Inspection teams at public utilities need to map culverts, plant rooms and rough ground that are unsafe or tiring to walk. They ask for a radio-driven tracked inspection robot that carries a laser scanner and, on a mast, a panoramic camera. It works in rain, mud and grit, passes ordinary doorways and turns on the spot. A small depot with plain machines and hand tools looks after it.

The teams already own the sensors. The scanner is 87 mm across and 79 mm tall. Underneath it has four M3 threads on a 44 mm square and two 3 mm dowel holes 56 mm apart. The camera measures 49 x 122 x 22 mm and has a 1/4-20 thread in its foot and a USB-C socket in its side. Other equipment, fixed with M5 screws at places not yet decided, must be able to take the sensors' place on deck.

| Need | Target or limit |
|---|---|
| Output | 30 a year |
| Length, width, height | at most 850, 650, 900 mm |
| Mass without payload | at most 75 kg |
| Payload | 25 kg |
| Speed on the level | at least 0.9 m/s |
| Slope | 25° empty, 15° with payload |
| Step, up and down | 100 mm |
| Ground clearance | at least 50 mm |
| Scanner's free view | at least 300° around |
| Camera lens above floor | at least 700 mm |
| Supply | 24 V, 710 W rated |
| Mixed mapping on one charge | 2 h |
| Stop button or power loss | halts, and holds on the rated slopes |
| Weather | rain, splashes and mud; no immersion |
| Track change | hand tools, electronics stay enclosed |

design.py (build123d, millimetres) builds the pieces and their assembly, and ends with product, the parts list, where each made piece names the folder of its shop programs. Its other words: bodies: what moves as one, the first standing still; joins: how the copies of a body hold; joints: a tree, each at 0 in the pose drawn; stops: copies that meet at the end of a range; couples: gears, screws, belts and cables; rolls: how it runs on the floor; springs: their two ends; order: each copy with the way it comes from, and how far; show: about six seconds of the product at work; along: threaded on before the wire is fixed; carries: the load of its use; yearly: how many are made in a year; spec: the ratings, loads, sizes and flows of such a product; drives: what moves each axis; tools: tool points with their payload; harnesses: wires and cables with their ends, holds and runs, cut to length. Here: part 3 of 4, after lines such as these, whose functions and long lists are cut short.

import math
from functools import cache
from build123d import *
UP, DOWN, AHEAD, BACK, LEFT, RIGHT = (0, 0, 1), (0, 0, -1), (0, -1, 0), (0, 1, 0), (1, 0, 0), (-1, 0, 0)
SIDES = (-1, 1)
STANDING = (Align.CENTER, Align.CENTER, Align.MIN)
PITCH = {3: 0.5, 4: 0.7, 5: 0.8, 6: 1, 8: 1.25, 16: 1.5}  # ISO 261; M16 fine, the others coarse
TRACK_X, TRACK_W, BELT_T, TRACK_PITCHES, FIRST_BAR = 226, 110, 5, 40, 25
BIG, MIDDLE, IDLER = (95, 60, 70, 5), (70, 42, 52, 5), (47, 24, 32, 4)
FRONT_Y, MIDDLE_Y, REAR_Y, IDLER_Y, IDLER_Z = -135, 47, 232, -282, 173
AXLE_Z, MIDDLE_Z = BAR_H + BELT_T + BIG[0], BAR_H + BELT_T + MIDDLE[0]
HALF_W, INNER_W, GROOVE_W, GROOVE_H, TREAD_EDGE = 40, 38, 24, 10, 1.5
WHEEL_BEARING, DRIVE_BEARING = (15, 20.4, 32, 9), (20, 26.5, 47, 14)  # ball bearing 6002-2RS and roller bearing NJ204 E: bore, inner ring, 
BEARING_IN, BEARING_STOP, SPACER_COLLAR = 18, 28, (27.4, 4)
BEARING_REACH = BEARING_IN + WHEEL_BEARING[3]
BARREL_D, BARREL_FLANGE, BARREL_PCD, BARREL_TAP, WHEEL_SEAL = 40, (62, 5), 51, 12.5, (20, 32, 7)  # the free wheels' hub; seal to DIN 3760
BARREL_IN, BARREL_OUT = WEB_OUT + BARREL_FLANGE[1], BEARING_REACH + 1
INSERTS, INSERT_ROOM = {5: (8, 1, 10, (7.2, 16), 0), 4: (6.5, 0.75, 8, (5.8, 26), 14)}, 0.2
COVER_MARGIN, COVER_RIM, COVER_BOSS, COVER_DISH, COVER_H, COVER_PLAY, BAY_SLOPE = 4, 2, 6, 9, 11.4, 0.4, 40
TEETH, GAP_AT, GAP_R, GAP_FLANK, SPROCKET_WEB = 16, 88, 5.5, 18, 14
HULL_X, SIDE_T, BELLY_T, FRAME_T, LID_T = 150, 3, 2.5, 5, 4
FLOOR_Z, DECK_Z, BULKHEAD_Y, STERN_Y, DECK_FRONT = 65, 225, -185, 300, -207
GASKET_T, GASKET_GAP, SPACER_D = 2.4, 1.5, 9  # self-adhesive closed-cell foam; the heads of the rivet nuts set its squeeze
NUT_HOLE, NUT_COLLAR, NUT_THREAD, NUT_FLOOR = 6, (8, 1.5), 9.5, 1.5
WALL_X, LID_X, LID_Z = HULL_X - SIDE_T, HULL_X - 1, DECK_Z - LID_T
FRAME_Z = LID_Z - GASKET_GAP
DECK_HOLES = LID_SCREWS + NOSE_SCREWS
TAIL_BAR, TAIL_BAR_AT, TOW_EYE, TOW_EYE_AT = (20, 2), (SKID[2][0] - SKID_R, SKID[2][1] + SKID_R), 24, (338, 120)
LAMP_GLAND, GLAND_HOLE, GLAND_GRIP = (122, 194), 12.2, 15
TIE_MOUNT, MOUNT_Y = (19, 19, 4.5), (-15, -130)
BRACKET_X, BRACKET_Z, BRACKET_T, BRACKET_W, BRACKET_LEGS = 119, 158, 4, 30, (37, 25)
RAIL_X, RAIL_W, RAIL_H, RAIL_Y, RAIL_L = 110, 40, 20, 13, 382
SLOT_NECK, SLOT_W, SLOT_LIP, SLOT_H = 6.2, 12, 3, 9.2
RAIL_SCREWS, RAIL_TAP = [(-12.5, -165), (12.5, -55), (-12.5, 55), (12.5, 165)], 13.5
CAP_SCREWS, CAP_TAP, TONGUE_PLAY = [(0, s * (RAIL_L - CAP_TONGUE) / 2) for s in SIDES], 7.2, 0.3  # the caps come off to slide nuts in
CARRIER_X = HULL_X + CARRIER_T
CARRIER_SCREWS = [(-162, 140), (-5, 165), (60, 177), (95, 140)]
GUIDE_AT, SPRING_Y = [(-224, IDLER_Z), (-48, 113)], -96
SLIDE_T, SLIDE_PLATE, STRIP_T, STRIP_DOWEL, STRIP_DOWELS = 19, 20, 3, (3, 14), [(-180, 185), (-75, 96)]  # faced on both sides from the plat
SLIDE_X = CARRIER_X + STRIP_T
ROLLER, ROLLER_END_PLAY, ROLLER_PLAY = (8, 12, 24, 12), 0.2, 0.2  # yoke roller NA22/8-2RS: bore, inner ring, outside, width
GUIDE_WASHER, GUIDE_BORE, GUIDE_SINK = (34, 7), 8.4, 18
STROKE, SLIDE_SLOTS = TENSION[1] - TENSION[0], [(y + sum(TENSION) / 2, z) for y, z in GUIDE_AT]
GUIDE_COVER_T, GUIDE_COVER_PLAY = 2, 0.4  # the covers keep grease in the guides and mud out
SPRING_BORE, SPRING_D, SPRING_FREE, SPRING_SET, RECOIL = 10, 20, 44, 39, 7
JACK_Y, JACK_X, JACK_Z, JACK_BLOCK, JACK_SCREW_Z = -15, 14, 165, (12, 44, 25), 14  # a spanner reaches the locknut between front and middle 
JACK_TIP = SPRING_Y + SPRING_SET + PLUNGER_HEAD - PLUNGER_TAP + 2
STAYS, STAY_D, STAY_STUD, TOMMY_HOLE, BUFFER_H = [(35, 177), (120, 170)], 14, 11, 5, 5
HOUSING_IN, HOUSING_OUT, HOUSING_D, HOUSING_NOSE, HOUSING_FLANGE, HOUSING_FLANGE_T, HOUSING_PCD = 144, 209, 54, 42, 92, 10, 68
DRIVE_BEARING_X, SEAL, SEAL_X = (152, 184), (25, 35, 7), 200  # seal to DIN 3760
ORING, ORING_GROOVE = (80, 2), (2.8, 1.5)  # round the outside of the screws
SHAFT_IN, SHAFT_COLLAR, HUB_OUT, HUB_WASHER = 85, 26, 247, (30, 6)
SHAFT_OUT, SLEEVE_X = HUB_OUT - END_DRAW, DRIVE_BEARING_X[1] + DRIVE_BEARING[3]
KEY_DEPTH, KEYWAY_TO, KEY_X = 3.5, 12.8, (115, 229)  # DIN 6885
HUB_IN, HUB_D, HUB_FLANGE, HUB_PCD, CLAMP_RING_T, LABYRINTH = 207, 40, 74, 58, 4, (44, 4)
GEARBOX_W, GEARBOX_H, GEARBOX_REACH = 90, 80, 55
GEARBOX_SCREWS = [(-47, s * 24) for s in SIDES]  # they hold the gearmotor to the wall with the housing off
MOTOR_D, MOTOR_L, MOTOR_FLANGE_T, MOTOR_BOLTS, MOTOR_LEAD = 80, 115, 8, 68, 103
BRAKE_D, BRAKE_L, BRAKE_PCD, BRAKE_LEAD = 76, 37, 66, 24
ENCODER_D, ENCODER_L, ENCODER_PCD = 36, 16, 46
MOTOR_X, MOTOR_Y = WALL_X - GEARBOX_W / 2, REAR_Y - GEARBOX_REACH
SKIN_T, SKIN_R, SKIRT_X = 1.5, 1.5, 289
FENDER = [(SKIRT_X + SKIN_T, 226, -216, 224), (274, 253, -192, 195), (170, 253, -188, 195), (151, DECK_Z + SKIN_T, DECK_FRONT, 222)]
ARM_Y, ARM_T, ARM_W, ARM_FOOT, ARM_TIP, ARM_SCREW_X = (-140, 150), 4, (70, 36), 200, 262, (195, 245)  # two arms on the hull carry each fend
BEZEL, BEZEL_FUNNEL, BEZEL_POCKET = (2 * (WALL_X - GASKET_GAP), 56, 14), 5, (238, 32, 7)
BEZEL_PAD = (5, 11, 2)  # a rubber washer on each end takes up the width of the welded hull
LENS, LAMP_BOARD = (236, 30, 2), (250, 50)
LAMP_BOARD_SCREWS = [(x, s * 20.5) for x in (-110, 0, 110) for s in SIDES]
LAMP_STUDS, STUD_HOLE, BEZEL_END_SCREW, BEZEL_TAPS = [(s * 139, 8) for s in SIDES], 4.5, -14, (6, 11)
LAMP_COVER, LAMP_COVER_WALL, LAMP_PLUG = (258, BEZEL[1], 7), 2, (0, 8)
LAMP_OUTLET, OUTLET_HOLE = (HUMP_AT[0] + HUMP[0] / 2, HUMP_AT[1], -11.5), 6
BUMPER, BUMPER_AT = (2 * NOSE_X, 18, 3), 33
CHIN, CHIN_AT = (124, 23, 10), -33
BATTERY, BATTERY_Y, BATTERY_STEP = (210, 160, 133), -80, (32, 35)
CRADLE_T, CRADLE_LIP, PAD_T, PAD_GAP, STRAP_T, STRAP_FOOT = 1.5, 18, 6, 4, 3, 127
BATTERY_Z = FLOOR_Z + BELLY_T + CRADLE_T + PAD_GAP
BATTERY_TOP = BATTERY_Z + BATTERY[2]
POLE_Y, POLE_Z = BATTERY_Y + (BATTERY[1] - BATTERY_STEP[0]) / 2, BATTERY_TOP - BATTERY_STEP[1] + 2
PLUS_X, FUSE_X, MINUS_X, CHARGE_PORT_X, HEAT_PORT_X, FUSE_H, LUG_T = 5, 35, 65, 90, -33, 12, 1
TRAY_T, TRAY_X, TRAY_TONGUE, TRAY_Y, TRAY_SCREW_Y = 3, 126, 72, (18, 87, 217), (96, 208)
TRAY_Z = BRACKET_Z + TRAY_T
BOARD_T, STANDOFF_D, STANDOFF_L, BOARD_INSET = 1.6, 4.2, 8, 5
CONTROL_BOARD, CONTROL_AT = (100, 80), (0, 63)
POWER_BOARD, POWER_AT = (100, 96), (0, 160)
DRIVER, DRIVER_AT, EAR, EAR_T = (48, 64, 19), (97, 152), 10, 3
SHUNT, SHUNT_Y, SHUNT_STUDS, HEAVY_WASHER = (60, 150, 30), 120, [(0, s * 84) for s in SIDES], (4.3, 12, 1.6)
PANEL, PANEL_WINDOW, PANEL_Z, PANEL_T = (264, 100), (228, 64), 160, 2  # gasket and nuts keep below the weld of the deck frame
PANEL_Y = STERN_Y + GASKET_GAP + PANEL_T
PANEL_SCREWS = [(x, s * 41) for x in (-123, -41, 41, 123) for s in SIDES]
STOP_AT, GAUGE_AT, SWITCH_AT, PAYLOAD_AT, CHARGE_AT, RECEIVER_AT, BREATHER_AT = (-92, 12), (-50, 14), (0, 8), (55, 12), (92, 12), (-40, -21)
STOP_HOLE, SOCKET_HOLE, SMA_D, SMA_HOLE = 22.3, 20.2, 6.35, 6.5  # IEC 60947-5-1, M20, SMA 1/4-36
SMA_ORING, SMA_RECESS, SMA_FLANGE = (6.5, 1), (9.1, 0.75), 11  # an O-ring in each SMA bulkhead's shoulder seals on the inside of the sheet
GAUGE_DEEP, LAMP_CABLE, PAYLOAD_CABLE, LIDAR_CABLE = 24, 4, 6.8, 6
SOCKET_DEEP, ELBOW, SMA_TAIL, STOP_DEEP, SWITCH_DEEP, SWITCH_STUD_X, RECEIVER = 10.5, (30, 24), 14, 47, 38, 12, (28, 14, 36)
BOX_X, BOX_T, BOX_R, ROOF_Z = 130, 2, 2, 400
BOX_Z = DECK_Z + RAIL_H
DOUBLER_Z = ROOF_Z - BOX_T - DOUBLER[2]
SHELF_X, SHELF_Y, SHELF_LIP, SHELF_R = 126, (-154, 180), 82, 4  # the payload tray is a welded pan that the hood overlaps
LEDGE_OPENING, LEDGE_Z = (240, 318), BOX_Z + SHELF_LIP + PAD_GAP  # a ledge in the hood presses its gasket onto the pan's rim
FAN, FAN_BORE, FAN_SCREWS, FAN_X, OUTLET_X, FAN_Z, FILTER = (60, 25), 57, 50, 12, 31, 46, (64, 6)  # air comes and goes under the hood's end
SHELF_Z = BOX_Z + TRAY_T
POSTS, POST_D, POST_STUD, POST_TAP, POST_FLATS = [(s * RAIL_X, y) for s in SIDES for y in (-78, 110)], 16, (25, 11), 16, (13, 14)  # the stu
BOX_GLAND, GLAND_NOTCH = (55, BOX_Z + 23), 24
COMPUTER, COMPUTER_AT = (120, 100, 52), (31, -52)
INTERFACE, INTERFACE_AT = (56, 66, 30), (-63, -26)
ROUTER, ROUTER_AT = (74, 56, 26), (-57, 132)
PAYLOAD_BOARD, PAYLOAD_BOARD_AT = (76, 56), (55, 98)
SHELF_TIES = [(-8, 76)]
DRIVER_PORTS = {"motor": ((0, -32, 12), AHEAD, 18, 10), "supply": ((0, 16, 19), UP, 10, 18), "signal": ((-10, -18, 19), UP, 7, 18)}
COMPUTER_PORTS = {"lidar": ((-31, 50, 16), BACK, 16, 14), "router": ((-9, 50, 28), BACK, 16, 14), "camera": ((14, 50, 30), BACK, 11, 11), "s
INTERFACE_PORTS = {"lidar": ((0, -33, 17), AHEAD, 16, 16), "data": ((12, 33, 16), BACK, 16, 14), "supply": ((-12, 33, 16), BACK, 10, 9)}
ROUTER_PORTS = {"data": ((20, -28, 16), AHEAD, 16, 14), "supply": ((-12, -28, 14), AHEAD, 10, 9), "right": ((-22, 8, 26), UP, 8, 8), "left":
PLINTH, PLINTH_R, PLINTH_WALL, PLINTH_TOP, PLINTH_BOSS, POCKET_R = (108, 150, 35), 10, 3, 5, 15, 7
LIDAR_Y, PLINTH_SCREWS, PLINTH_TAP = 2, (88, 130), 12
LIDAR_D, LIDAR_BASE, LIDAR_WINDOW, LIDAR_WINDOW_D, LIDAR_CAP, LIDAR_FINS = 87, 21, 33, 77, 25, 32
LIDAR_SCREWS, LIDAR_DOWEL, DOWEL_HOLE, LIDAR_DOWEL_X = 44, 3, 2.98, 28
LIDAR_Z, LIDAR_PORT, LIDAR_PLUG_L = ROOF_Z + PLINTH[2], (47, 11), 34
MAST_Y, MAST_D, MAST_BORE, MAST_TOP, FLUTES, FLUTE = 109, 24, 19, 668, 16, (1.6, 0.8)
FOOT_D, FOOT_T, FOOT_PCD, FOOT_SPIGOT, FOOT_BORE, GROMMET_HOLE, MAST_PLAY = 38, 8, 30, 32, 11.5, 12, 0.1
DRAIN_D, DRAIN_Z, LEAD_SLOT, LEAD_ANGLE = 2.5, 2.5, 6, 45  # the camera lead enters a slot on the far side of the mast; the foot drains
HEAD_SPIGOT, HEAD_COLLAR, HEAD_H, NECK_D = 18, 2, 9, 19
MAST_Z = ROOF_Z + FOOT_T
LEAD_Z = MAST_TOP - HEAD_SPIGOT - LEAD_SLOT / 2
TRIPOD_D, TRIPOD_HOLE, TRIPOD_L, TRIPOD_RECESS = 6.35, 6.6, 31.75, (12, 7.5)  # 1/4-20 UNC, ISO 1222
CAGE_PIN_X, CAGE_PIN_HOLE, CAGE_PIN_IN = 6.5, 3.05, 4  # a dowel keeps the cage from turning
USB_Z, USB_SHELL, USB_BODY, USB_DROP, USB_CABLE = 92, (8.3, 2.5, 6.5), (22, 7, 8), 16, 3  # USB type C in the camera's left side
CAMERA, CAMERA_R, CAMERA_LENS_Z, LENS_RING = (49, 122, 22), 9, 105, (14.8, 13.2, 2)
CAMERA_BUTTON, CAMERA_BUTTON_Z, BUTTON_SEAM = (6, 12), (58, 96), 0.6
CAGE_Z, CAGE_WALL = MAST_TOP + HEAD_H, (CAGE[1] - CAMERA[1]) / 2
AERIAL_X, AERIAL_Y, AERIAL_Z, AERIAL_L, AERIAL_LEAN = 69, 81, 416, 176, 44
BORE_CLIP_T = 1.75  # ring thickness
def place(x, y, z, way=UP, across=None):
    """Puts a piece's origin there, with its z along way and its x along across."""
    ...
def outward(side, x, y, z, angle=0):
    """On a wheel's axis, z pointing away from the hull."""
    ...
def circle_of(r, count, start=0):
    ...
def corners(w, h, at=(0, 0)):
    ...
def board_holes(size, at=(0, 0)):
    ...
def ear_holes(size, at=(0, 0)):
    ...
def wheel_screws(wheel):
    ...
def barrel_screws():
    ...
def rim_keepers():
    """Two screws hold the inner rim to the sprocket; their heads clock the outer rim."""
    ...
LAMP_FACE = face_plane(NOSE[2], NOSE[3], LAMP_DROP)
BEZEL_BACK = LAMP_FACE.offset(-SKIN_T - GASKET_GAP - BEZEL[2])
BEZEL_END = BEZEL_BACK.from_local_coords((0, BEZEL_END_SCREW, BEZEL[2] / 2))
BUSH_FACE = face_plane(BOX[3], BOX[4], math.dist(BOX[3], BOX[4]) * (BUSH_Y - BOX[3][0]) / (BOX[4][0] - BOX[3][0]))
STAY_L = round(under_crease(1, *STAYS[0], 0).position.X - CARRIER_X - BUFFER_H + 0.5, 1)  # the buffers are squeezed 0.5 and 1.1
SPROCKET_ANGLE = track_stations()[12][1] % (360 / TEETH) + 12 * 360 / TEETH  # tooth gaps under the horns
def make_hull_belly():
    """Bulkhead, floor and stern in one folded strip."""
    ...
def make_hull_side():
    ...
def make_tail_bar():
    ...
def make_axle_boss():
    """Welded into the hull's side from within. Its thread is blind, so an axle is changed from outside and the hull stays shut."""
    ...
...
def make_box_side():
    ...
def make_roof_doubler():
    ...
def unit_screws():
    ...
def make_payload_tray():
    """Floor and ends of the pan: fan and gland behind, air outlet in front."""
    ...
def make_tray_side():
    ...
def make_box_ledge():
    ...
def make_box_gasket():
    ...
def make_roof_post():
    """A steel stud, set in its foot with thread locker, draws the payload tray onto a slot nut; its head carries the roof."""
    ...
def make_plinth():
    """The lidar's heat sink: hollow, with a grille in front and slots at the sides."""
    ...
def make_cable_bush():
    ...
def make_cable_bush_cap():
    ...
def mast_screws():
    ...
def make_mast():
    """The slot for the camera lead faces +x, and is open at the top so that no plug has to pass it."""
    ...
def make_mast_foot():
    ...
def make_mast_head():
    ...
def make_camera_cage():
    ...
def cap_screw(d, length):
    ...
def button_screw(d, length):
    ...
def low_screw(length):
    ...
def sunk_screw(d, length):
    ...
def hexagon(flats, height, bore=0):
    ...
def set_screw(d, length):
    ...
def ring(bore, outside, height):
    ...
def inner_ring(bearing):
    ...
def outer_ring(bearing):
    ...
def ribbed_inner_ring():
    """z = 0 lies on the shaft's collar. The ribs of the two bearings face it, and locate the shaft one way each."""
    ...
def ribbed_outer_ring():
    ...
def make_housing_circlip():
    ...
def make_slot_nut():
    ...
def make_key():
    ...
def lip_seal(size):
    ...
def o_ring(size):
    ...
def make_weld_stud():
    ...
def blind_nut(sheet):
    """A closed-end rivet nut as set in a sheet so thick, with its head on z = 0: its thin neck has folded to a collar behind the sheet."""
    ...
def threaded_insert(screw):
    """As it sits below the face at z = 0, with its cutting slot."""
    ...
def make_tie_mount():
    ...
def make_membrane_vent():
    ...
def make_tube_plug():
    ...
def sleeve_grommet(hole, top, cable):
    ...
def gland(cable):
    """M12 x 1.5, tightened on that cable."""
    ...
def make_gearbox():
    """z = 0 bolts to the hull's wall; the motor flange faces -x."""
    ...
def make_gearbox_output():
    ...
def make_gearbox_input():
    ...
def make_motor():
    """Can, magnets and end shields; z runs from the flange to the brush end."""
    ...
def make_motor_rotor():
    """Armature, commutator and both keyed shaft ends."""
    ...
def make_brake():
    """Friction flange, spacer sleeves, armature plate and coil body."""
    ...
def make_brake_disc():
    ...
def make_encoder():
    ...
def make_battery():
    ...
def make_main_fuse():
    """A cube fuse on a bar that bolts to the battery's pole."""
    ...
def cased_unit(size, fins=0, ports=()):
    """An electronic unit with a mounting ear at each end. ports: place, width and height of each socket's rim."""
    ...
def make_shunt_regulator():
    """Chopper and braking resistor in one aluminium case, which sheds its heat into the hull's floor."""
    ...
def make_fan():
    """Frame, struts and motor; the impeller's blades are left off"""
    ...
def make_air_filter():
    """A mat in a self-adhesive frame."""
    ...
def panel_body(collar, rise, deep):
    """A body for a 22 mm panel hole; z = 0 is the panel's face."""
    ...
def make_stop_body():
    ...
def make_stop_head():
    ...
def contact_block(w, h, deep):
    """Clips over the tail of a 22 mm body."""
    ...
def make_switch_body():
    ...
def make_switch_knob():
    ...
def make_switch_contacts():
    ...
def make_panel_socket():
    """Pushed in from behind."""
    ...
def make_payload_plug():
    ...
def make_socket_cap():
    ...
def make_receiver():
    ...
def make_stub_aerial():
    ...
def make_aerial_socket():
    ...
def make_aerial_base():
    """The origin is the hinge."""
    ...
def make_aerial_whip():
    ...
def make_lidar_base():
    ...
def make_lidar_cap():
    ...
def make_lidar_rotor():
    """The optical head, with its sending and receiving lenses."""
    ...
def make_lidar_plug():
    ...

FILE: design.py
def make_camera():
    w, h, t = CAMERA
    with BuildPart() as camera:
        with BuildSketch(Plane.XZ):
            RectangleRounded(w, h, CAMERA_R, align=(Align.CENTER, Align.MIN))
        extrude(amount=t / 2, both=True)
        fillet(camera.edges().group_by(Axis.Y)[0] + camera.edges().group_by(Axis.Y)[-1], 2)
        with Locations(*[place(0, s * t / 2, CAMERA_LENS_Z, (0, s, 0)) for s in SIDES]):
            Cone(*LENS_RING, align=STANDING)
        with Locations(place(0, t / 2, 56, BACK)):
            Box(w - 10, 58, 0.6, mode=Mode.SUBTRACT)  # touch screen
        with Locations(place(0, -t / 2, 19, AHEAD)):
            Box(7, 2, 0.8, mode=Mode.SUBTRACT)  # status light
        with Locations(*[place(0, -t / 2, z, AHEAD) for z in (9, 85)]):
            Hole(0.7, 1)  # microphones
        for seam, mode in ((BUTTON_SEAM, Mode.SUBTRACT), (0, Mode.ADD)):  # buttons, each in its seam
            with BuildSketch(Plane.YZ.offset(BUTTON_SEAM - w / 2)):
                with Locations(*[(0, z) for z in CAMERA_BUTTON_Z]):
                    RectangleRounded(*(size + 2 * seam for size in CAMERA_BUTTON), 2 + seam)
            extrude(amount=-BUTTON_SEAM - 0.2, mode=mode)
        with BuildSketch(Plane.YZ.offset(w / 2)):
            with Locations((0, USB_Z)):
                SlotOverall(*USB_SHELL[:2], rotation=90)
        extrude(amount=-USB_SHELL[2], mode=Mode.SUBTRACT)
        Hole(TRIPOD_D / 2, 7)
    return camera.part


def make_camera_plug():
    """Angled; its cable leaves along +x."""
    with BuildPart() as plug:
        with Locations((USB_DROP - USB_BODY[0] / 2, 0)):
            Box(*USB_BODY, align=STANDING)
        fillet(plug.edges().filter_by(Axis.X).group_by(Axis.Z)[-1], 2)
        with BuildSketch():
            SlotOverall(*USB_SHELL[:2])
        extrude(amount=-USB_SHELL[2])
    return plug.part


def make_camera_lens():
    with BuildPart() as lens:
        with BuildSketch(Plane.XZ):
            with BuildLine():
                Polyline((0, 5), (0, 0), (12.5, 0))
                RadiusArc((0, 5), (12.5, 0), 18.2)
            make_face()
        revolve(axis=Axis.Z)
    return lens.part


# ---------------------------------------------------------------- Places

def flat_on(x, y=0, z=0):
    """For a plate drawn in y and z whose thickness runs toward +x."""
    return place(x, y, z, LEFT)


def on_panel(at, height=0):
    return place(at[0], PANEL_Y + height, PANEL_Z + at[1], BACK)


def within(places, spots, z=0, way=UP):
    """The same spots in each of several places."""
    return [p * place(x, y, z, way) for p in places for x, y in spots]


HOME, CENTRE = Location(), [(0, 0)]
FLIP = place(0, 0, 0, DOWN)
FRONT_WHEELS = [outward(s, TRACK_X, FRONT_Y, AXLE_Z, 80) for s in SIDES]
MIDDLE_WHEELS = [outward(s, TRACK_X, MIDDLE_Y, MIDDLE_Z, 85) for s in SIDES]
IDLERS = [outward(s, TRACK_X, IDLER_Y, IDLER_Z, 97) for s in SIDES]
FREE_WHEELS = FRONT_WHEELS + MIDDLE_WHEELS + IDLERS
ROAD_AXLES = [(s, y, z) for y, z in ((FRONT_Y, AXLE_Z), (MIDDLE_Y, MIDDLE_Z)) for s in SIDES]
SHAFTS = [outward(s, 0, REAR_Y, AXLE_Z, SPROCKET_ANGLE) for s in SIDES]
COLLAR_FACES = [place(0, 0, DRIVE_BEARING_X[0] + DRIVE_BEARING[3], DOWN), place(0, 0, DRIVE_BEARING_X[1])]
SPROCKETS = [p * Pos(0, 0, TRACK_X) for p in SHAFTS]
HOUSINGS = [outward(s, 0, REAR_Y, AXLE_Z) for s in SIDES]
HOUSING_SCREWS = within(HOUSINGS, circle_of(HOUSING_PCD / 2, 4, 45), HULL_X + HOUSING_FLANGE_T)
MOTORS = [place(s * MOTOR_X, MOTOR_Y, AXLE_Z, AHEAD) for s in SIDES]
RAILS = [Pos(s * RAIL_X, RAIL_Y, DECK_Z) for s in SIDES]
AERIALS = [Pos(s * AERIAL_X, AERIAL_Y) for s in SIDES]
LIDAR = Pos(0, LIDAR_Y, LIDAR_Z)
LAMP, LAMP_BACK = LAMP_FACE.location, BEZEL_BACK.location
TRAY_POSTS = board_holes(CONTROL_BOARD, CONTROL_AT) + board_holes(POWER_BOARD, POWER_AT)
BOARD_POSTS = within([HOME], TRAY_POSTS, BRACKET_Z) + within([HOME], board_holes(PAYLOAD_BOARD, PAYLOAD_BOARD_AT), BOX_Z)
BRACKETS = [(s, y) for s in SIDES for y in (BATTERY_Y, *TRAY_SCREW_Y)]
SEAL_T, WASHER_T, JACK_L = 1, 1.6, 60
SQUEEZE, PAD_SQUEEZE = (GASKET_T - GASKET_GAP) / 2, (PAD_T - PAD_GAP) / 2
CAMERA_Z = CAGE_Z + CAGE_WALL
GUIDES = [outward(s, CARRIER_X, *p) for s in SIDES for p in GUIDE_AT]
JACKS = [place(s * (CARRIER_X + JACK_X), 0, JACK_Z, BACK) for s in SIDES]
MOUNT_SCREWS = within(HOUSINGS, GEARBOX_SCREWS, HULL_X)
SHUNT_SEAT = Pos(0, SHUNT_Y, FLOOR_Z + BELLY_T)
FAN_SEAT = place(FAN_X, SHELF_Y[1] - TRAY_T, BOX_Z + FAN_Z, AHEAD)
TRIPOD_SEAT = place(0, MAST_Y, MAST_TOP - HEAD_SPIGOT + TRIPOD_RECESS[1], DOWN)
MAST_TURNED = Pos(0, MAST_Y) * Rot(0, 0, LEAD_ANGLE)
LEAD_ENTRY = MAST_TURNED * place(MAST_D / 2, 0, LEAD_Z, RIGHT)
USB_PORT = place(CAMERA[0] / 2, MAST_Y, CAMERA_Z + USB_Z, LEFT, DOWN)


def copies(piece, places):
    return [p * piece for p in places]


if __name__ == "__main__":
    assembly = Compound(children=[
        HOME * make_hull_belly(),  # Hull belly-1
        *copies(make_hull_side(), [flat_on(-HULL_X), flat_on(WALL_X)]),  # Hull side
        *copies(make_axle_boss(), [outward(s, WALL_X, y, z) for s, y, z in ROAD_AXLES]),  # Axle boss
        flat_on(0, *TAIL_BAR_AT) * make_tail_bar(),  # Tail bar-1
        *copies(make_tube_plug(), [place(s * HULL_X, *TAIL_BAR_AT, (s, 0, 0)) for s in SIDES]),  # Tube plug
        *copies(make_fender_arm(), [place(0, y, 0, UP, (s, 0, 0)) for s in SIDES for y in ARM_Y]),  # Fender arm
        Pos(0, 0, FRAME_Z - FRAME_T) * make_deck_frame(),  # Deck frame-1
        *copies(make_wall_bracket(), [place(s * WALL_X, y, BRACKET_Z, UP, (s, 0, 0)) for s, y in BRACKETS]),  # Wall bracket
        Pos(0, BATTERY_Y, FLOOR_Z + BELLY_T) * make_battery_cradle(),  # Battery cradle-1
        *copies(blind_nut(BELLY_T), [on_panel(p, STERN_Y - PANEL_Y) for p in PANEL_SCREWS]),  # Blind nut
        *copies(blind_nut(FRAME_T), within([HOME], DECK_HOLES, FRAME_Z)),  # Deck nut
        Pos(0, 0, FRAME_Z - SQUEEZE) * make_lid_gasket(),  # Lid gasket-1
        Pos(0, 0, LID_Z) * make_deck_lid(),  # Deck lid-1
        *copies(sunk_screw(4, 20), within([HOME], DECK_HOLES, DECK_Z)),  # Lid screw
        *copies(make_deck_rail(), RAILS),  # Deck rail
        *copies(make_rail_cap(), [p * place(0, s * RAIL_L / 2, 0, (0, s, 0), (-s, 0, 0)) for s in SIDES for p in RAILS]),  # Rail cap
        *copies(cap_screw(3, 12), within(RAILS, CAP_SCREWS, RAIL_H - SLOT_LIP - TONGUE_PLAY)),  # Cap screw
        *copies(ring(6.7, 11, SEAL_T), within(RAILS, RAIL_SCREWS, -LID_T, DOWN) + HOUSING_SCREWS + MOUNT_SCREWS + [TRIPOD_SEAT]),  # Sealing washer
        *copies(button_screw(6, 16), within(RAILS, RAIL_SCREWS, -LID_T - SEAL_T, DOWN)),  # Rail screw
        *copies(make_slot_nut(), [place(x, y, BOX_Z - SLOT_LIP, UP, AHEAD) for x, y in POSTS]),  # Slot nut

        HOME * make_nose(),  # Nose-1
        LAMP * Pos(0, BUMPER_AT) * make_bumper_strip(),  # Bumper strip-1
        LAMP * Pos(0, CHIN_AT) * make_chin_pad(),  # Chin pad-1
        *copies(make_weld_stud(), within([LAMP], LAMP_STUDS, -SKIN_T, DOWN) + within([SHUNT_SEAT], SHUNT_STUDS)),  # Weld stud
        LAMP_BACK * Pos(0, 0, BEZEL[2] - SQUEEZE) * make_lamp_gasket(),  # Lamp gasket-1
        *copies(ring(6, SPACER_D, GASKET_GAP), within([LAMP], LAMP_STUDS, -SKIN_T, DOWN)),  # Gasket spacer
        LAMP_BACK * make_lamp_bezel(),  # Lamp bezel-1
        *copies(ring(*BEZEL_PAD), [outward(s, BEZEL[0] / 2, BEZEL_END.Y, BEZEL_END.Z) for s in SIDES]),  # Bezel pad
        *copies(ring(4.3, 9, 0.8), within([LAMP_BACK], LAMP_STUDS, 0, DOWN)),  # Bezel washer
        *copies(hexagon(7, 3.2, 4), within([LAMP_BACK], LAMP_STUDS, -0.8, DOWN)),  # Bezel nut
        LAMP_BACK * Pos(0, 0, BEZEL_POCKET[2] - LENS[2]) * make_lamp_lens(),  # Lamp lens-1
        LAMP_BACK * Pos(0, 0, -BOARD_T) * make_lamp_board(),  # Lamp board-1
        LAMP_BACK * make_lamp_cover(),  # Lamp cover-1
        LAMP_BACK * place(*LAMP_OUTLET, RIGHT) * sleeve_grommet(OUTLET_HOLE, LAMP_COVER_WALL, LAMP_CABLE),  # Lamp grommet-1
        *copies(button_screw(5, 12), [outward(s, HULL_X, BEZEL_END.Y, BEZEL_END.Z) for s in SIDES]),  # Bezel screw
        place(LAMP_GLAND[0], BULKHEAD_Y + BELLY_T, LAMP_GLAND[1], BACK) * gland(LAMP_CABLE),  # Lamp gland-1
        *copies(make_tie_mount(), [place(WALL_X, y, LAMP_GLAND[1], RIGHT) for y in MOUNT_Y] + within([HOME], SHELF_TIES, SHELF_Z)),  # Tie mount
        place(BOX_GLAND[0], SHELF_Y[1], BOX_GLAND[1], BACK) * gland(PAYLOAD_CABLE),  # Payload gland-1
        *copies(hexagon(18, 5, 12), [place(LAMP_GLAND[0], BULKHEAD_Y, LAMP_GLAND[1], AHEAD), place(BOX_GLAND[0], SHELF_Y[1] - TRAY_T, BOX_GLAND[1], AHEAD)]),  # Gland nut

        *copies(make_carrier(), [flat_on(-CARRIER_X), flat_on(HULL_X)]),  # Carrier
        *copies(ring(8.7, 14, SEAL_T), [outward(s, WALL_X - SEAL_T, *p) for s in SIDES for p in CARRIER_SCREWS]),  # Carrier washer
        *copies(cap_screw(8, 16), [outward(s, WALL_X - SEAL_T, *p) * FLIP for s in SIDES for p in CARRIER_SCREWS]),  # Carrier screw
        *copies(make_stub_axle(), [outward(s, CARRIER_X, y, z) for s, y, z in ROAD_AXLES]),  # Stub axle
        *copies(ring(0, *STRIP_DOWEL), [outward(s, HULL_X, *p) for s in SIDES for p in STRIP_DOWELS]),  # Strip dowel
        *copies(make_wear_strip(), [flat_on(-SLIDE_X), flat_on(CARRIER_X)]),  # Wear strip
        flat_on(-SLIDE_X) * make_right_tension_slide(),  # Right tension slide-1
        flat_on(SLIDE_X) * make_left_tension_slide(),  # Left tension slide-1
        *copies(make_idler_axle(), [outward(s, SLIDE_X + SLIDE_T, IDLER_Y, IDLER_Z) for s in SIDES]),  # Idler axle
        *copies(inner_ring(ROLLER), GUIDES),  # Guide roller inner ring
        *copies(outer_ring((*ROLLER[:3], ROLLER[3] - ROLLER_END_PLAY)), within(GUIDES, CENTRE, ROLLER_END_PLAY / 2)),  # Guide roller outer ring
        *copies(make_guide_washer(), within(GUIDES, CENTRE, ROLLER[3])),  # Guide washer
        *copies(sunk_screw(8, 30), within(GUIDES, CENTRE, ROLLER[3] + GUIDE_WASHER[1])),  # Guide bolt
        *copies(make_guide_cover(), [outward(s, SLIDE_X + SLIDE_T - GUIDE_COVER_T, *p) for s in SIDES for p in SLIDE_SLOTS]),  # Guide cover
        *copies(ring(SPRING_BORE, SPRING_D, SPRING_SET), within(JACKS, CENTRE, SPRING_Y)),  # Recoil spring
        *copies(make_spring_plunger(), within(JACKS, CENTRE, SPRING_Y + SPRING_SET)),  # Spring plunger
        *copies(make_jack_block(), [outward(s, CARRIER_X, JACK_Y, JACK_Z) for s in SIDES]),  # Jack block
        *copies(cap_screw(6, 35), [outward(s, CARRIER_X + JACK_BLOCK[2], JACK_Y, JACK_Z + t * JACK_SCREW_Z) for s in SIDES for t in SIDES]),  # Block screw
        *copies(set_screw(8, JACK_L), within(JACKS, CENTRE, JACK_TIP + JACK_L)),  # Jack screw
        *copies(hexagon(13, 4, 8), within(JACKS, CENTRE, JACK_Y + JACK_BLOCK[0] / 2)),  # Jack locknut

        *copies(inner_ring(WHEEL_BEARING), [p * Pos(0, 0, z) for p in FREE_WHEELS for z in (-BEARING_REACH, BEARING_IN)]),  # Wheel bearing inner ring
        *copies(outer_ring(WHEEL_BEARING), [p * Pos(0, 0, z) for p in FREE_WHEELS for z in (-BEARING_REACH, BEARING_IN)]),  # Wheel bearing outer ring
        *copies(make_bearing_spacer(), FREE_WHEELS),  # Bearing spacer
        *copies(make_wheel_hub(), FREE_WHEELS),  # Wheel hub
        *copies(lip_seal(WHEEL_SEAL), within(FREE_WHEELS, CENTRE, WHEEL_SEAL[2] - BARREL_IN, DOWN)),  # Wheel seal
        *copies(cap_screw(4, 16), within(FREE_WHEELS, barrel_screws(), -BARREL_IN, DOWN)),  # Hub screw
        *copies(make_front_wheel_inner(), [p * FLIP for p in FRONT_WHEELS]),  # Front wheel inner
        *copies(make_front_wheel_outer(), FRONT_WHEELS),  # Front wheel outer
        *copies(make_middle_wheel_inner(), [p * FLIP for p in MIDDLE_WHEELS]),  # Middle wheel inner
        *copies(make_middle_wheel_outer(), MIDDLE_WHEELS),  # Middle wheel outer
        *copies(make_idler_inner(), [p * FLIP for p in IDLERS]),  # Idler inner
        *copies(make_idler_outer(), IDLERS),  # Idler outer
        *copies(threaded_insert(BIG[3]), within(FRONT_WHEELS, wheel_screws(BIG)) + within(MIDDLE_WHEELS, wheel_screws(MIDDLE))),  # Wheel insert
        *copies(threaded_insert(BIG[3]), within(SPROCKETS, wheel_screws(BIG), -GROOVE_W / 2) + within(SPROCKETS, rim_keepers(), -GROOVE_W / 2)),  # Wheel insert
        *copies(threaded_insert(IDLER[3]), within(IDLERS, wheel_screws(IDLER))),  # Idler insert
        *copies(ring(6.4, 18, WASHER_T), within(FREE_WHEELS, CENTRE, BEARING_REACH)),  # End washer
        *copies(cap_screw(6, 16), within(FREE_WHEELS, CENTRE, BEARING_REACH + WASHER_T) + within(SHAFTS, CENTRE, HUB_OUT + HUB_WASHER[1])),  # End screw
        *copies(make_large_wheel_cover(), within(FRONT_WHEELS + SPROCKETS, CENTRE, HALF_W)),  # Large wheel cover
        *copies(make_middle_wheel_cover(), within(MIDDLE_WHEELS, CENTRE, HALF_W)),  # Middle wheel cover
        *copies(make_idler_cover(), within(IDLERS, CENTRE, HALF_W)),  # Idler cover
        *copies(make_wheel_sleeve(), [p for wheels, wheel in ((FRONT_WHEELS, BIG), (MIDDLE_WHEELS, MIDDLE), (SPROCKETS, BIG)) for p in within(wheels, wheel_screws(wheel), HALF_W)]),  # Wheel sleeve
        *copies(make_idler_sleeve(), within(IDLERS, wheel_screws(IDLER), HALF_W)),  # Idler sleeve
        *copies(cap_screw(5, 60), within(FRONT_WHEELS, wheel_screws(BIG), HALF_W + COVER_BOSS) + within(MIDDLE_WHEELS, wheel_screws(MIDDLE), HALF_W + COVER_BOSS)),  # Wheel screw
        *copies(cap_screw(4, 70), within(IDLERS, wheel_screws(IDLER), HALF_W + COVER_BOSS)),  # Idler screw
        *copies(make_track(), [flat_on(s * TRACK_X) for s in SIDES]),  # Track

        *copies(make_drive_housing(), within(HOUSINGS, CENTRE, HULL_X)),  # Drive housing
        *copies(o_ring(ORING), within(HOUSINGS, CENTRE, HULL_X + ORING_GROOVE[1] / 2)),  # Housing O-ring
        *copies(lip_seal(SEAL), within(HOUSINGS, CENTRE, SEAL_X)),  # Shaft seal
        *copies(make_housing_circlip(), within(HOUSINGS, CENTRE, DRIVE_BEARING_X[0] - BORE_CLIP_T)),  # Housing circlip
        *copies(cap_screw(6, 25), within(HOUSING_SCREWS, CENTRE, SEAL_T)),  # Housing screw
        *copies(ribbed_inner_ring(), [p * face for p in SHAFTS for face in COLLAR_FACES]),  # Drive bearing inner ring
        *copies(ribbed_outer_ring(), [p * Pos(0, 0, x) for p in SHAFTS for x in DRIVE_BEARING_X]),  # Drive bearing outer ring
        *copies(make_drive_shaft(), within(SHAFTS, CENTRE, SHAFT_IN)),  # Drive shaft
        *copies(make_key(), [p * place(DRIVE_BEARING[0] / 2 - KEY_DEPTH, 0, x, LEFT, UP) for p in SHAFTS for x in KEY_X]),  # Key
        *copies(make_seal_sleeve(), within(SHAFTS, CENTRE, SLEEVE_X)),  # Seal sleeve
        *copies(make_sprocket_hub(), within(SHAFTS, CENTRE, HUB_IN)),  # Sprocket hub
        *copies(make_sprocket(), SPROCKETS),  # Sprocket
        *copies(make_clamp_ring(), within(SPROCKETS, CENTRE, SPROCKET_WEB / 2)),  # Clamp ring
        *copies(cap_screw(6, 30), within(SPROCKETS, circle_of(HUB_PCD / 2, 6, 30), SPROCKET_WEB / 2 + CLAMP_RING_T)),  # Sprocket screw
        *copies(make_hub_washer(), within(SHAFTS, CENTRE, HUB_OUT)),  # Hub washer
        *copies(make_drive_rim_inner(), [p * FLIP for p in SPROCKETS]),  # Drive rim inner
        *copies(cap_screw(5, 35), within(SPROCKETS, rim_keepers(), GROOVE_W / 2)),  # Keeper screw
        *copies(make_drive_rim_outer(), SPROCKETS),  # Drive rim outer
        *copies(cap_screw(5, 70), within(SPROCKETS, wheel_screws(BIG), HALF_W + COVER_BOSS)),  # Rim screw

        *copies(make_gearbox(), within(HOUSINGS, CENTRE, WALL_X)),  # Gearbox
        *copies(cap_screw(6, 16), within(MOUNT_SCREWS, CENTRE, SEAL_T)),  # Gearbox screw
        *copies(make_gearbox_output(), within(SHAFTS, CENTRE, WALL_X)),  # Gearbox output
        *copies(make_gearbox_input(), MOTORS),  # Gearbox input
        *copies(make_motor(), MOTORS),  # Motor
        *copies(make_motor_rotor(), MOTORS),  # Motor rotor
        *copies(cap_screw(5, 16), within(MOTORS, corners(MOTOR_BOLTS, MOTOR_BOLTS), MOTOR_FLANGE_T)),  # Motor screw
        *copies(make_brake(), within(MOTORS, CENTRE, MOTOR_L)),  # Brake
        *copies(make_brake_disc(), within(MOTORS, CENTRE, MOTOR_L)),  # Brake disc
        *copies(cap_screw(4, 45), within(MOTORS, circle_of(BRAKE_PCD / 2, 3, 30), MOTOR_L + BRAKE_L)),  # Brake screw
        *copies(ring(8.04, 20, 6), within(MOTORS, CENTRE, MOTOR_L + BRAKE_L + 3)),  # Encoder ring
        *copies(make_encoder(), within(MOTORS, CENTRE, MOTOR_L + BRAKE_L)),  # Encoder
        *copies(cap_screw(3, 8), within(MOTORS, circle_of(ENCODER_PCD / 2, 2), MOTOR_L + BRAKE_L + 2)),  # Encoder screw

        SHUNT_SEAT * make_shunt_regulator(),  # Shunt regulator-1
        *copies(ring(*HEAVY_WASHER), within([SHUNT_SEAT], SHUNT_STUDS, EAR_T)),  # Regulator washer
        *copies(hexagon(7, 3.2, 4), within([SHUNT_SEAT], SHUNT_STUDS, EAR_T + HEAVY_WASHER[2])),  # Regulator nut
        *copies(make_battery_pad(), [Pos(0, BATTERY_Y + y, z - PAD_SQUEEZE) for y, z in ((-58, BATTERY_Z - PAD_GAP), (58, BATTERY_Z - PAD_GAP), (0, BATTERY_TOP))]),  # Battery pad
        Pos(0, BATTERY_Y, BATTERY_Z) * make_battery(),  # Battery-1
        Pos(0, BATTERY_Y, BRACKET_Z) * make_battery_strap(),  # Battery strap-1
        *copies(cap_screw(4, 8), [Pos(s * BRACKET_X, BATTERY_Y, BRACKET_Z + STRAP_T) for s in SIDES]),  # Strap screw
        Pos(PLUS_X, POLE_Y, POLE_Z) * make_main_fuse(),  # Main fuse-1
        *copies(hexagon(10, 5.2, 6), [Pos(x, POLE_Y, POLE_Z + z) for x, z in ((PLUS_X, 3), (FUSE_X, FUSE_H + LUG_T), (MINUS_X, LUG_T))]),  # Terminal nut
        *copies(hexagon(10, 5.2, 6), within([on_panel(SWITCH_AT)], circle_of(SWITCH_STUD_X, 2), -SWITCH_DEEP - LUG_T, DOWN)),  # Terminal nut
        Pos(0, 0, BRACKET_Z) * make_electronics_tray(),  # Electronics tray-1
        *copies(cap_screw(4, 8), [Pos(s * BRACKET_X, y, TRAY_Z) for s in SIDES for y in TRAY_SCREW_Y]),  # Tray screw
        *copies(ring(3, STANDOFF_D, STANDOFF_L), BOARD_POSTS),  # Standoff
        Pos(*CONTROL_AT, BRACKET_Z + STANDOFF_L) * make_control_board(),  # Control board-1
        Pos(*POWER_AT, BRACKET_Z + STANDOFF_L) * make_power_board(),  # Power board-1
        *copies(cap_screw(3, 6), within(BOARD_POSTS, CENTRE, STANDOFF_L + BOARD_T) + within([LAMP_BACK], LAMP_BOARD_SCREWS, -BOARD_T, DOWN)),  # Board screw
        *copies(cased_unit(DRIVER, 0, DRIVER_PORTS.values()), [Pos(s * DRIVER_AT[0], DRIVER_AT[1], TRAY_Z) for s in SIDES]),  # Motor driver
        *copies(cap_screw(3, 6), [Pos(s * x, y, TRAY_Z + EAR_T) for s in SIDES for x, y in ear_holes(DRIVER, DRIVER_AT)] + within([HOME], unit_screws(), SHELF_Z + EAR_T)),  # Unit screw

        place(0, STERN_Y + GASKET_GAP + SQUEEZE, PANEL_Z, AHEAD) * make_panel_gasket(),  # Panel gasket-1
        place(0, PANEL_Y, PANEL_Z, AHEAD) * make_rear_panel(),  # Rear panel-1
        *copies(button_screw(4, 14), [on_panel(p) for p in PANEL_SCREWS]),  # Panel screw
        on_panel(STOP_AT) * make_stop_body(),  # Stop button body-1
        on_panel(STOP_AT) * make_stop_head(),  # Stop button head-1
        on_panel(STOP_AT) * contact_block(38, 26, STOP_DEEP),  # Stop button contacts-1
        on_panel(GAUGE_AT) * panel_body(28, 3, GAUGE_DEEP),  # Charge display-1
        on_panel(SWITCH_AT) * make_switch_body(),  # Main switch body-1
        on_panel(SWITCH_AT) * make_switch_knob(),  # Main switch knob-1
        on_panel(SWITCH_AT) * make_switch_contacts(),  # Main switch contacts-1
        *copies(ring(22, 29, 6), [on_panel(p, -PANEL_T - 6) for p in (STOP_AT, GAUGE_AT, SWITCH_AT)]),  # Fixing ring
        on_panel(PAYLOAD_AT) * make_panel_socket(),  # Payload socket-1
        on_panel(CHARGE_AT) * make_panel_socket(),  # Charging socket-1
        *copies(hexagon(23, 2, 20), [on_panel(PAYLOAD_AT), on_panel(CHARGE_AT)]),  # Socket nut
        on_panel(PAYLOAD_AT) * make_payload_plug(),  # Payload plug-1

        on_panel(CHARGE_AT) * make_socket_cap(),  # Socket cap-1
        on_panel(RECEIVER_AT) * make_receiver(),  # Receiver-1
        on_panel(RECEIVER_AT) * make_stub_aerial(),  # Receiver aerial-1
        on_panel(BREATHER_AT) * make_membrane_vent(),  # Membrane vent-1
        on_panel(BREATHER_AT, -PANEL_T) * FLIP * hexagon(18, 5, 12),  # Gland nut-3

        *copies(make_skirt_stay(), [outward(s, CARRIER_X, *p) for s in SIDES for p in STAYS]),  # Skirt stay
        *copies(ring(0, 10, BUFFER_H), [outward(s, CARRIER_X + STAY_L, *p) for s in SIDES for p in STAYS]),  # Stay buffer
        flat_on(-SKIRT_X) * make_right_skirt(),  # Right skirt-1
        flat_on(SKIRT_X) * make_left_skirt(),  # Left skirt-1
        flat_on(-SKIRT_X - SKIN_T) * make_right_border(),  # Right border-1
        flat_on(SKIRT_X + SKIN_T) * make_left_border(),  # Left border-1
        *copies(low_screw(8), [Pos(s * x, y, FENDER[1][1]) for s in SIDES for y in ARM_Y for x in ARM_SCREW_X]),  # Skirt screw

        Pos(0, 0, BOX_Z) * make_payload_tray(),  # Payload tray-1
        *copies(make_tray_side(), [flat_on(x, 0, BOX_Z) for x in (-SHELF_X, SHELF_X - BOX_T)]),  # Tray side
        FAN_SEAT * make_fan(),  # Fan-1
        *copies(cap_screw(4, 30), within([FAN_SEAT], corners(FAN_SCREWS, FAN_SCREWS), FAN[1])),  # Fan screw
        *copies(make_air_filter(), [place(x, y, BOX_Z + FAN_Z, way) for x, y, way in zip((OUTLET_X, FAN_X), SHELF_Y, (AHEAD, BACK))]),  # Air filter
        *copies(set_screw(5, POST_STUD[0]), within([HOME], POSTS, SHELF_Z - POST_STUD[1], DOWN)),  # Post stud
        *copies(make_roof_post(), within([HOME], POSTS, SHELF_Z)),  # Roof post
        Pos(*PAYLOAD_BOARD_AT, BOX_Z + STANDOFF_L) * make_payload_board(),  # Payload board-1
        Pos(*COMPUTER_AT, SHELF_Z) * cased_unit(COMPUTER, 14, COMPUTER_PORTS.values()),  # Computer-1
        Pos(*INTERFACE_AT, SHELF_Z) * cased_unit(INTERFACE, 0, INTERFACE_PORTS.values()),  # Lidar interface-1
        Pos(*ROUTER_AT, SHELF_Z) * cased_unit(ROUTER, 0, ROUTER_PORTS.values()),  # Router-1
        HOME * make_box_shell(),  # Box shell-1
        *copies(make_box_side(), [flat_on(-BOX_X), flat_on(BOX_X - BOX_T)]),  # Box side
        Pos(0, 0, LEDGE_Z) * make_box_ledge(),  # Box ledge-1
        Pos(0, 0, LEDGE_Z - PAD_T) * make_box_gasket(),  # Box gasket-1
        Pos(0, 0, DOUBLER_Z) * make_roof_doubler(),  # Roof doubler-1
        *copies(button_screw(5, 16), within([HOME], POSTS, ROOF_Z)),  # Roof screw
        BUSH_FACE.location * make_cable_bush(),  # Cable bush-1
        BUSH_FACE.location * make_cable_bush_cap(),  # Cable bush cap-1
        Pos(0, LIDAR_Y, ROOF_Z) * make_plinth(),  # Plinth-1
        *copies(cap_screw(5, 16), within([HOME], corners(*PLINTH_SCREWS, (0, LIDAR_Y)), DOUBLER_Z, DOWN)),  # Plinth screw
        LIDAR * make_lidar_base(),  # Lidar base-1
        LIDAR * Pos(0, 0, LIDAR_BASE) * ring(LIDAR_WINDOW_D - 5, LIDAR_WINDOW_D, LIDAR_WINDOW),  # Lidar window-1
        LIDAR * Pos(0, 0, LIDAR_BASE) * make_lidar_rotor(),  # Lidar rotor-1
        LIDAR * Pos(0, 0, LIDAR_BASE + LIDAR_WINDOW) * make_lidar_cap(),  # Lidar cap-1
        LIDAR * place(0, -LIDAR_PORT[0], LIDAR_PORT[1], AHEAD) * make_lidar_plug(),  # Lidar plug-1
        *copies(ring(0, LIDAR_DOWEL, 8), within([LIDAR], circle_of(LIDAR_DOWEL_X, 2), -PLINTH_TOP)),  # Lidar dowel
        *copies(cap_screw(3, 10), within([LIDAR], corners(LIDAR_SCREWS, LIDAR_SCREWS), -PLINTH_TOP, DOWN)),  # Lidar screw
        Pos(0, MAST_Y, ROOF_Z) * make_mast_foot(),  # Mast foot-1
        Pos(0, MAST_Y, DOUBLER_Z) * sleeve_grommet(GROMMET_HOLE, ROOF_Z - DOUBLER_Z, USB_CABLE),  # Mast grommet-1
        *copies(cap_screw(4, 12), within([Pos(0, MAST_Y)], circle_of(FOOT_PCD / 2, 4, 45), DOUBLER_Z, DOWN)),  # Foot screw
        MAST_TURNED * Pos(0, 0, MAST_Z) * make_mast(),  # Mast-1
        LEAD_ENTRY * sleeve_grommet(LEAD_SLOT, (MAST_D - MAST_BORE) / 2, USB_CABLE),  # Lead grommet-1
        *copies(button_screw(3, 6), [place(0, MAST_Y + MAST_D / 2, MAST_Z + z, BACK) for z in mast_screws()]),  # Mast screw
        Pos(0, MAST_Y, MAST_TOP) * make_mast_head(),  # Mast head-1
        Pos(CAGE_PIN_X, MAST_Y, CAGE_Z - CAGE_PIN_IN) * ring(0, LIDAR_DOWEL, 8),  # Cage dowel-1
        TRIPOD_SEAT * Pos(0, 0, SEAL_T) * cap_screw(TRIPOD_D, TRIPOD_L),  # Tripod screw-1
        Pos(0, MAST_Y, CAGE_Z) * make_camera_cage(),  # Camera cage-1
        Pos(0, MAST_Y, CAMERA_Z) * make_camera(),  # Camera-1
        USB_PORT * make_camera_plug(),  # Camera plug-1
        *copies(make_camera_lens(), [place(0, MAST_Y + s * (CAMERA[2] / 2 + LENS_RING[2]), CAMERA_Z + CAMERA_LENS_Z, (0, s, 0)) for s in SIDES]),  # Camera lens
        *copies(make_aerial_socket(), within(AERIALS, CENTRE, ROOF_Z)),  # Aerial socket
        *copies(o_ring(SMA_ORING), within(AERIALS, CENTRE, ROOF_Z - BOX_T - SMA_RECESS[1] / 2) + [on_panel(RECEIVER_AT, -PANEL_T - SMA_RECESS[1] / 2)]),  # Socket O-ring
        *copies(hexagon(8, 2, SMA_D), within(AERIALS, CENTRE, ROOF_Z) + [on_panel(RECEIVER_AT)]),  # Aerial nut
        *copies(make_aerial_base(), within(AERIALS, CENTRE, AERIAL_Z)),  # Aerial base
        *copies(make_aerial_whip(), [p * Pos(0, 0, AERIAL_Z) * Rot(-AERIAL_LEAN, 0, 0) for p in AERIALS]),  # Aerial whip
    ])


# ---------------------------------------------------------------- Pieces

STEEL, SHEET_ALU, ALU, NYLON = "mild steel S235", "aluminium 5052-H32", "aluminium 6061-T6", "PA6"
GREEN, BLACK, ANODISED, PLASTIC = "#62997f paint", "#17191a paint", "#2a2b2e anodised aluminium", "#1d1e20 plastic"
MADE = [
    (STEEL, BLACK, ["Hull belly"]),
    ("structural steel S355", BLACK, ["Hull side"]),  # the sprocket housings stand on the bare sheet
    (STEEL, BLACK, ["Axle boss", "Tail bar", "Fender arm", "Deck frame", "Wall bracket", "Battery cradle", "Rear panel"]),
    (STEEL, GREEN, ["Nose", "Left skirt", "Right skirt"]),
    (STEEL, "#33373a paint", ["Left border", "Right border"]),
    (STEEL, "zinc steel", ["Battery strap", "Clamp ring"]),
    ("steel C45", "zinc steel", ["Hub washer"]),
    ("alloy steel 42CrMo4", "zinc steel", ["Drive shaft", "Stub axle", "Idler axle"]),  # bar bought quenched and tempered, 750 MPa yield
    ("phosphor bronze", "bronze", ["Guide washer"]),
    ("acetal (POM)", PLASTIC, ["Wear strip"]),
    ("stainless steel 303", "stainless steel", ["Bearing spacer", "Spring plunger", "Wheel sleeve", "Idler sleeve"]),
    ("stainless steel 420", "stainless steel", ["Seal sleeve"]),
    (SHEET_ALU, GREEN, ["Box shell", "Box side", "Box ledge"]),
    (SHEET_ALU, "aluminium", ["Electronics tray", "Payload tray", "Tray side", "Roof doubler"]),
    (ALU, ANODISED, ["Deck lid", "Carrier", "Left tension slide", "Right tension slide", "Guide cover", "Jack block", "Wheel hub", "Drive housing", "Skirt stay", "Plinth", "Mast foot", "Mast head"]),
    (ALU, "aluminium", ["Lamp bezel"]),
    ("aluminium 7075-T6", ANODISED, ["Sprocket hub", "Roof post"]),
    ("aluminium 6063-T6", "#3a3b3e anodised aluminium", ["Deck rail", "Mast"]),
    (NYLON, PLASTIC, ["Front wheel inner", "Front wheel outer", "Middle wheel inner", "Middle wheel outer", "Idler inner", "Idler outer", "Drive rim inner", "Drive rim outer", "Sprocket"]),
    ("PETG", "#3b3d40 plastic", ["Large wheel cover", "Middle wheel cover", "Idler cover"]),
    ("PETG", "#3f7a60 plastic", ["Chin pad"]),
    ("PA12", PLASTIC, ["Rail cap", "Lamp cover", "Camera cage"]),
    ("PA12", "#62997f plastic", ["Cable bush", "Cable bush cap"]),
    ("acrylic", "white plastic", ["Lamp lens"]),
    ("rubber EPDM", "black rubber", ["Bumper strip"]),
    ("foam", "dark grey foam", ["Lid gasket", "Panel gasket", "Lamp gasket", "Box gasket", "Battery pad"]),  # closed-cell EPDM
    ("FR4", "green plastic", ["Control board", "Power board", "Payload board"]),
    ("FR4", "white plastic", ["Lamp board"]),
]
STANDARD = {
    "Lid screw": "ISO10642 M4x20", "Rail screw": "ISO7380 M6x16", "Bezel washer": "ISO7089 M4", "Bezel nut": "ISO4032 M4", "Bezel screw": "ISO7380 M5x12",
    "Carrier screw": "ISO4762 M8x16", "Guide bolt": "ISO10642 M8x30", "Block screw": "ISO4762 M6x35", "Hub screw": "ISO4762 M4x16", "Keeper screw": "ISO4762 M5x35",
    "Jack screw": "ISO4026 M8x60", "Jack locknut": "ISO4035 M8", "End screw": "ISO4762 M6x16", "Wheel screw": "ISO4762 M5x60", "Idler screw": "ISO4762 M4x70",
    "Wheel bearing inner ring": "BEARING 6002", "Wheel bearing outer ring": "BEARING 6002",  # 2RS
    "Housing O-ring": "ORING 80x2", "Socket O-ring": "ORING 6.5x1", "Housing screw": "ISO4762 M6x25", "Sprocket screw": "ISO4762 M6x30", "Rim screw": "ISO4762 M5x70", "Motor screw": "ISO4762 M5x16",
    "Brake screw": "ISO4762 M4x45", "Encoder screw": "ISO4762 M3x8", "Strap screw": "ISO4762 M4x8", "Terminal nut": "ISO4032 M6", "Tray screw": "ISO4762 M4x8",
    "Standoff": "STANDOFF M3x8", "Board screw": "ISO4762 M3x6", "Unit screw": "ISO4762 M3x6", "Panel screw": "ISO7380 M4x14",
    "Roof screw": "ISO7380 M5x16", "Plinth screw": "ISO4762 M5x16", "Lidar dowel": "ISO2338 3x8", "Lidar screw": "ISO4762 M3x10", "Foot screw": "ISO4762 M4x12", "Mast screw": "ISO7380 M3x6",
    "Cap screw": "ISO4762 M3x12", "Gearbox screw": "ISO4762 M6x16", "Regulator nut": "ISO4032 M4", "Fan screw": "ISO4762 M4x30",
    "Post stud": "ISO4026 M5x25", "Cage dowel": "ISO2338 3x8", "Strip dowel": "ISO2338 3x14",
}


def bought(name, material, finish, grams, threads=()):
    return {"bought": name, "material": material, "finish": finish, "grams": grams, **({"threads": list(threads)} if threads else {})}


def thread(male, d, start, end, at=(0, 0), pitch=None):
    return {"male": male, "d": d, "pitch": pitch or PITCH[d], "from": [*at, start], "to": [*at, end]}


def bought_insert(screw, grams):
    outside, pitch, length, _, sunk = INSERTS[screw]
    return bought(f"self-tapping threaded insert M{screw} x {length}, slotted, outside {outside} x {pitch}", "stainless steel 303", "stainless steel", grams,
                  [thread(False, screw, -sunk, -sunk - length), thread(True, outside, -sunk, -sunk - length, pitch=-pitch)])


def bought_nut(grip, sheet, grams):
    start = sheet + NUT_COLLAR[1]
    return bought(f"closed-end blind rivet nut M4, knurled, sealed flat head 9 x 1.5, sheet {grip}", STEEL, "zinc steel", grams, [thread(False, 4, -start, -start - NUT_THREAD)]) | {"set": True}


GEARBOX = "right-angle hypoid gearbox 30:1, frame 80, hollow output 20 mm, 45 N m"
MOTOR = "brushed DC motor 24 V 250 W, 3000 rpm, 0.8 N m, 12.5 A, winding thermistor, two keyed shaft ends"
BRAKE = "spring-applied brake 2 N m, 24 V, bore 10, 76 x 37, flange"
ENCODER = "magnetic kit encoder 1024 lines, 5 V, bore 8"
STOP = "emergency stop button 22 mm, 40 mm head, twist release, 1 NC, IP67"
SWITCH = "battery main switch 48 V 100 A, 22 mm panel mount, IP67"
SCANNER = "3D lidar with brushless scan motor, 87 mm, 24 V 18 W, 10 to 20 Hz"
PANORAMA = "360 degree camera with two fisheye lenses, own battery and USB-C socket"
AERIAL = "hinged dual-band whip aerial, SMA"
YOKE_ROLLER = "yoke track roller NA22/8-2RS, sealed needle bearing 8 x 24 x 12"
ROLLER_BEARING = "cylindrical roller bearing NJ204 E, DIN 5412, 20 x 47 x 14"
SMA_PITCH = 25.4 / 36
UNITS = {
    "Gearbox": bought(GEARBOX, "aluminium", "grey paint", 1000, [thread(False, 6, 0, -15, p) for p in circle_of(HOUSING_PCD / 2, 4, 45) + GEARBOX_SCREWS]
                      + [{"male": False, "d": 5, "pitch": PITCH[5], "from": [-GEARBOX_REACH, y, z], "to": [12 - GEARBOX_REACH, y, z]} for y, z in corners(MOTOR_BOLTS, MOTOR_BOLTS, (0, -GEARBOX_W / 2))]),
    "Gearbox output": bought(GEARBOX, "steel", "steel", 520),
    "Gearbox input": bought(GEARBOX, "steel", "steel", 70),
    "Motor": bought(MOTOR, "steel", "black paint", 1350, [thread(False, 4, MOTOR_L, MOTOR_L - 11, p) for p in circle_of(BRAKE_PCD / 2, 3, 30)]),
    "Motor rotor": bought(MOTOR, "steel", "copper", 750),
    "Brake": bought(BRAKE, STEEL, "zinc steel", 764, [thread(False, 3, BRAKE_L, BRAKE_L - 7, p) for p in circle_of(ENCODER_PCD / 2, 2)]),
    "Brake disc": bought(BRAKE, "steel", "blackened steel", 53),
    "Encoder": bought(ENCODER, "PA6-GF30", "black plastic", 25),
    "Encoder ring": bought(ENCODER, "steel", "steel", 10),
    "Track": bought(f"endless aramid-reinforced rubber track with centre horns, {TRACK_W} wide, {TRACK_PITCHES} pitches of 38.2", "rubber NR", "black rubber", 2000),
    "Key": bought("parallel key DIN6885 A 6 x 6 x 28, steel C45", "steel C45", "steel", 7.5),
    "Shaft seal": bought("rotary shaft seal 25 x 35 x 7, type AS, nbr", "rubber NBR", "black rubber", 7),
    "Wheel seal": bought("rotary shaft seal 20 x 32 x 7, type AS, nbr", "rubber NBR", "black rubber", 8),
    "Recoil spring": bought(f"die spring ISO 10243, heavy load, hole {SPRING_D}, rod {SPRING_BORE}, free length {SPRING_FREE}, 112 N/mm", "spring steel", "red paint", 42),
    "Housing circlip": bought("bore circlip DIN 472 47 x 1.75, groove 49.5 x 1.85", "spring steel", "blackened steel", 7),
    "Drive bearing inner ring": bought(ROLLER_BEARING, "bearing steel 100Cr6", "steel", 30),
    "Drive bearing outer ring": bought(ROLLER_BEARING, "bearing steel 100Cr6", "steel", 80),
    "Guide roller inner ring": bought(YOKE_ROLLER, "bearing steel 100Cr6", "steel", 6),
    "Guide roller outer ring": bought(YOKE_ROLLER, "bearing steel 100Cr6", "steel", 28),
    "Wheel insert": bought_insert(BIG[3], 2), "Idler insert": bought_insert(IDLER[3], 1.1),
    "End washer": bought("large washer ISO7093 M6 x 18", "stainless steel 304", "stainless steel", 2.8),
    "Regulator washer": bought("heavy washer DIN 7349 M4 x 12 x 1.6", STEEL, "zinc steel", 1.2),
    "Carrier washer": bought("bonded sealing washer M8", STEEL, "zinc steel", 0.6),
    "Sealing washer": bought("bonded sealing washer M6", STEEL, "zinc steel", 0.4),
    "Gasket spacer": bought("spacer ring 6 x 9 x 1.5", "stainless steel 304", "stainless steel", 0.4),
    "Blind nut": bought_nut("0.5-3", BELLY_T, 2.6), "Deck nut": bought_nut("3.5-6", FRAME_T, 2.8),
    "Bezel pad": bought("self-adhesive rubber washer 5 x 11 x 2", "rubber EPDM", "black rubber", 0.2),
    "Stay buffer": bought("self-adhesive rubber buffer 10 x 5", "rubber EPDM", "black rubber", 0.5),
    "Tube plug": bought("ribbed plug for round tube 20 x 2", "LDPE", "black plastic", 2),
    "Skirt screw": bought("ultra-low head socket screw M5 x 8, head 9 x 1.5", "steel", "blackened steel", 1.8, [thread(True, 5, 0, -8)]),
    "Slot nut": bought("T-slot nut for profile, slot 6, M5, drop-in with ball, steel", STEEL, "zinc steel", 6.4, [thread(False, 5, 0.9, -5)]),
    "Weld stud": bought("discharge weld stud M4 x 25, copper plated", STEEL, "copper", 2.1, [thread(True, 4, 2, 25)]),
    "Lamp gland": bought("cable gland M12 x 1.5, IP68, for 3.5 to 7 mm", NYLON, "black plastic", 4, [thread(True, 12, 0, -8, pitch=1.5)]),
    "Payload gland": bought("cable gland M12 x 1.5, IP68, UV-stable, for 3.5 to 7 mm", NYLON, "black plastic", 4, [thread(True, 12, 0, -8, pitch=1.5)]),
    "Tie mount": bought("self-adhesive cable tie mount 19 x 19", NYLON, "black plastic", 1),
    "Membrane vent": bought("pressure-equalising membrane vent M12 x 1.5, IP68", NYLON, "black plastic", 2, [thread(True, 12, 0, -9, pitch=1.5)]),
    "Mast grommet": bought("slit sealing grommet for a 12 mm hole and a 3 mm cable", "rubber EPDM", "black rubber", 1.2),
    "Lead grommet": bought("slit sealing grommet for a 6 mm hole and a 3 mm cable", "rubber EPDM", "black rubber", 0.2),
    "Lamp grommet": bought("push-in sealing grommet for a 6 mm hole and a 4 mm cable", "rubber EPDM", "black rubber", 0.15),
    "Gland nut": bought("gland locknut M12 x 1.5", NYLON, "black plastic", 1, [thread(False, 12, 0, 5, pitch=1.5)]),
    "Battery": bought("lithium battery pack 24 V 30 Ah, 60 A, with protection board, 10k thermistor on its own socket and fused charge port", "ABS", "#24508c plastic", 7000,
                      [thread(True, 6, POLE_Z - BATTERY_Z, POLE_Z - BATTERY_Z + 11, (x, POLE_Y - BATTERY_Y)) for x in (PLUS_X, MINUS_X)]),
    "Main fuse": bought("battery terminal fuse 50 A 58 V on its holder", "copper", "red plastic", 55, [thread(True, 6, FUSE_H, FUSE_H + 9, (FUSE_X - PLUS_X, 0))]),
    "Motor driver": bought("brushed DC motor driver 24 V, 20 A continuous, 50 A peak, settable current limit, PWM, direction and enable inputs, current output", "aluminium", "#8c2420 paint", 110),
    "Shunt regulator": bought("shunt regulator with braking resistor for 24 V drives, cuts in at 31 V, 8 A, with thermal cut-out", "aluminium", "aluminium", 420),
    "Fan": bought("axial fan 60 x 60 x 25, 12 V 2 W, 40 m3/h, IP68", "PBT-GF30", "black plastic", 55),
    "Air filter": bought("self-adhesive fan filter 60 mm with mat, IP54", "ABS", "black plastic", 10),
    "Stop button body": bought(STOP, NYLON, "yellow plastic", 14, [thread(True, 22, -0.5, -13, pitch=1.5)]),
    "Stop button head": bought(STOP, NYLON, "red plastic", 14),
    "Stop button contacts": bought(STOP, NYLON, "grey plastic", 17),
    "Main switch body": bought(SWITCH, NYLON, "black plastic", 20, [thread(True, 22, -0.5, -13, pitch=1.5)]),
    "Main switch knob": bought(SWITCH, NYLON, "dark grey plastic", 10),
    "Main switch contacts": bought(SWITCH, NYLON, "black plastic", 70, [thread(True, 6, -SWITCH_DEEP, -SWITCH_DEEP - 9, p) for p in circle_of(SWITCH_STUD_X, 2)]),
    "Charge display": bought("battery charge display 24 V, 22 mm panel mount, IP67", "PC", "black plastic", 16, [thread(True, 22, -0.5, -GAUGE_DEEP, pitch=1.5)]),
    "Fixing ring": bought("panel fixing ring M22 x 1.5", NYLON, "grey plastic", 4, [thread(False, 22, 0, 6, pitch=1.5)]),
    "Payload socket": bought("sealed circular panel socket M20, 4 female contacts, 10 A, IP67", "zinc", "nickel", 19, [thread(True, 20, -PANEL_T, 11, pitch=1)]),
    "Charging socket": bought("sealed circular panel socket M20, 2 female contacts, 10 A, IP67", "zinc", "nickel", 18, [thread(True, 20, -PANEL_T, 11, pitch=1)]),
    "Socket nut": bought("panel nut M20 x 1", "brass", "nickel", 2.4, [thread(False, 20, 0, 2, pitch=1)]),
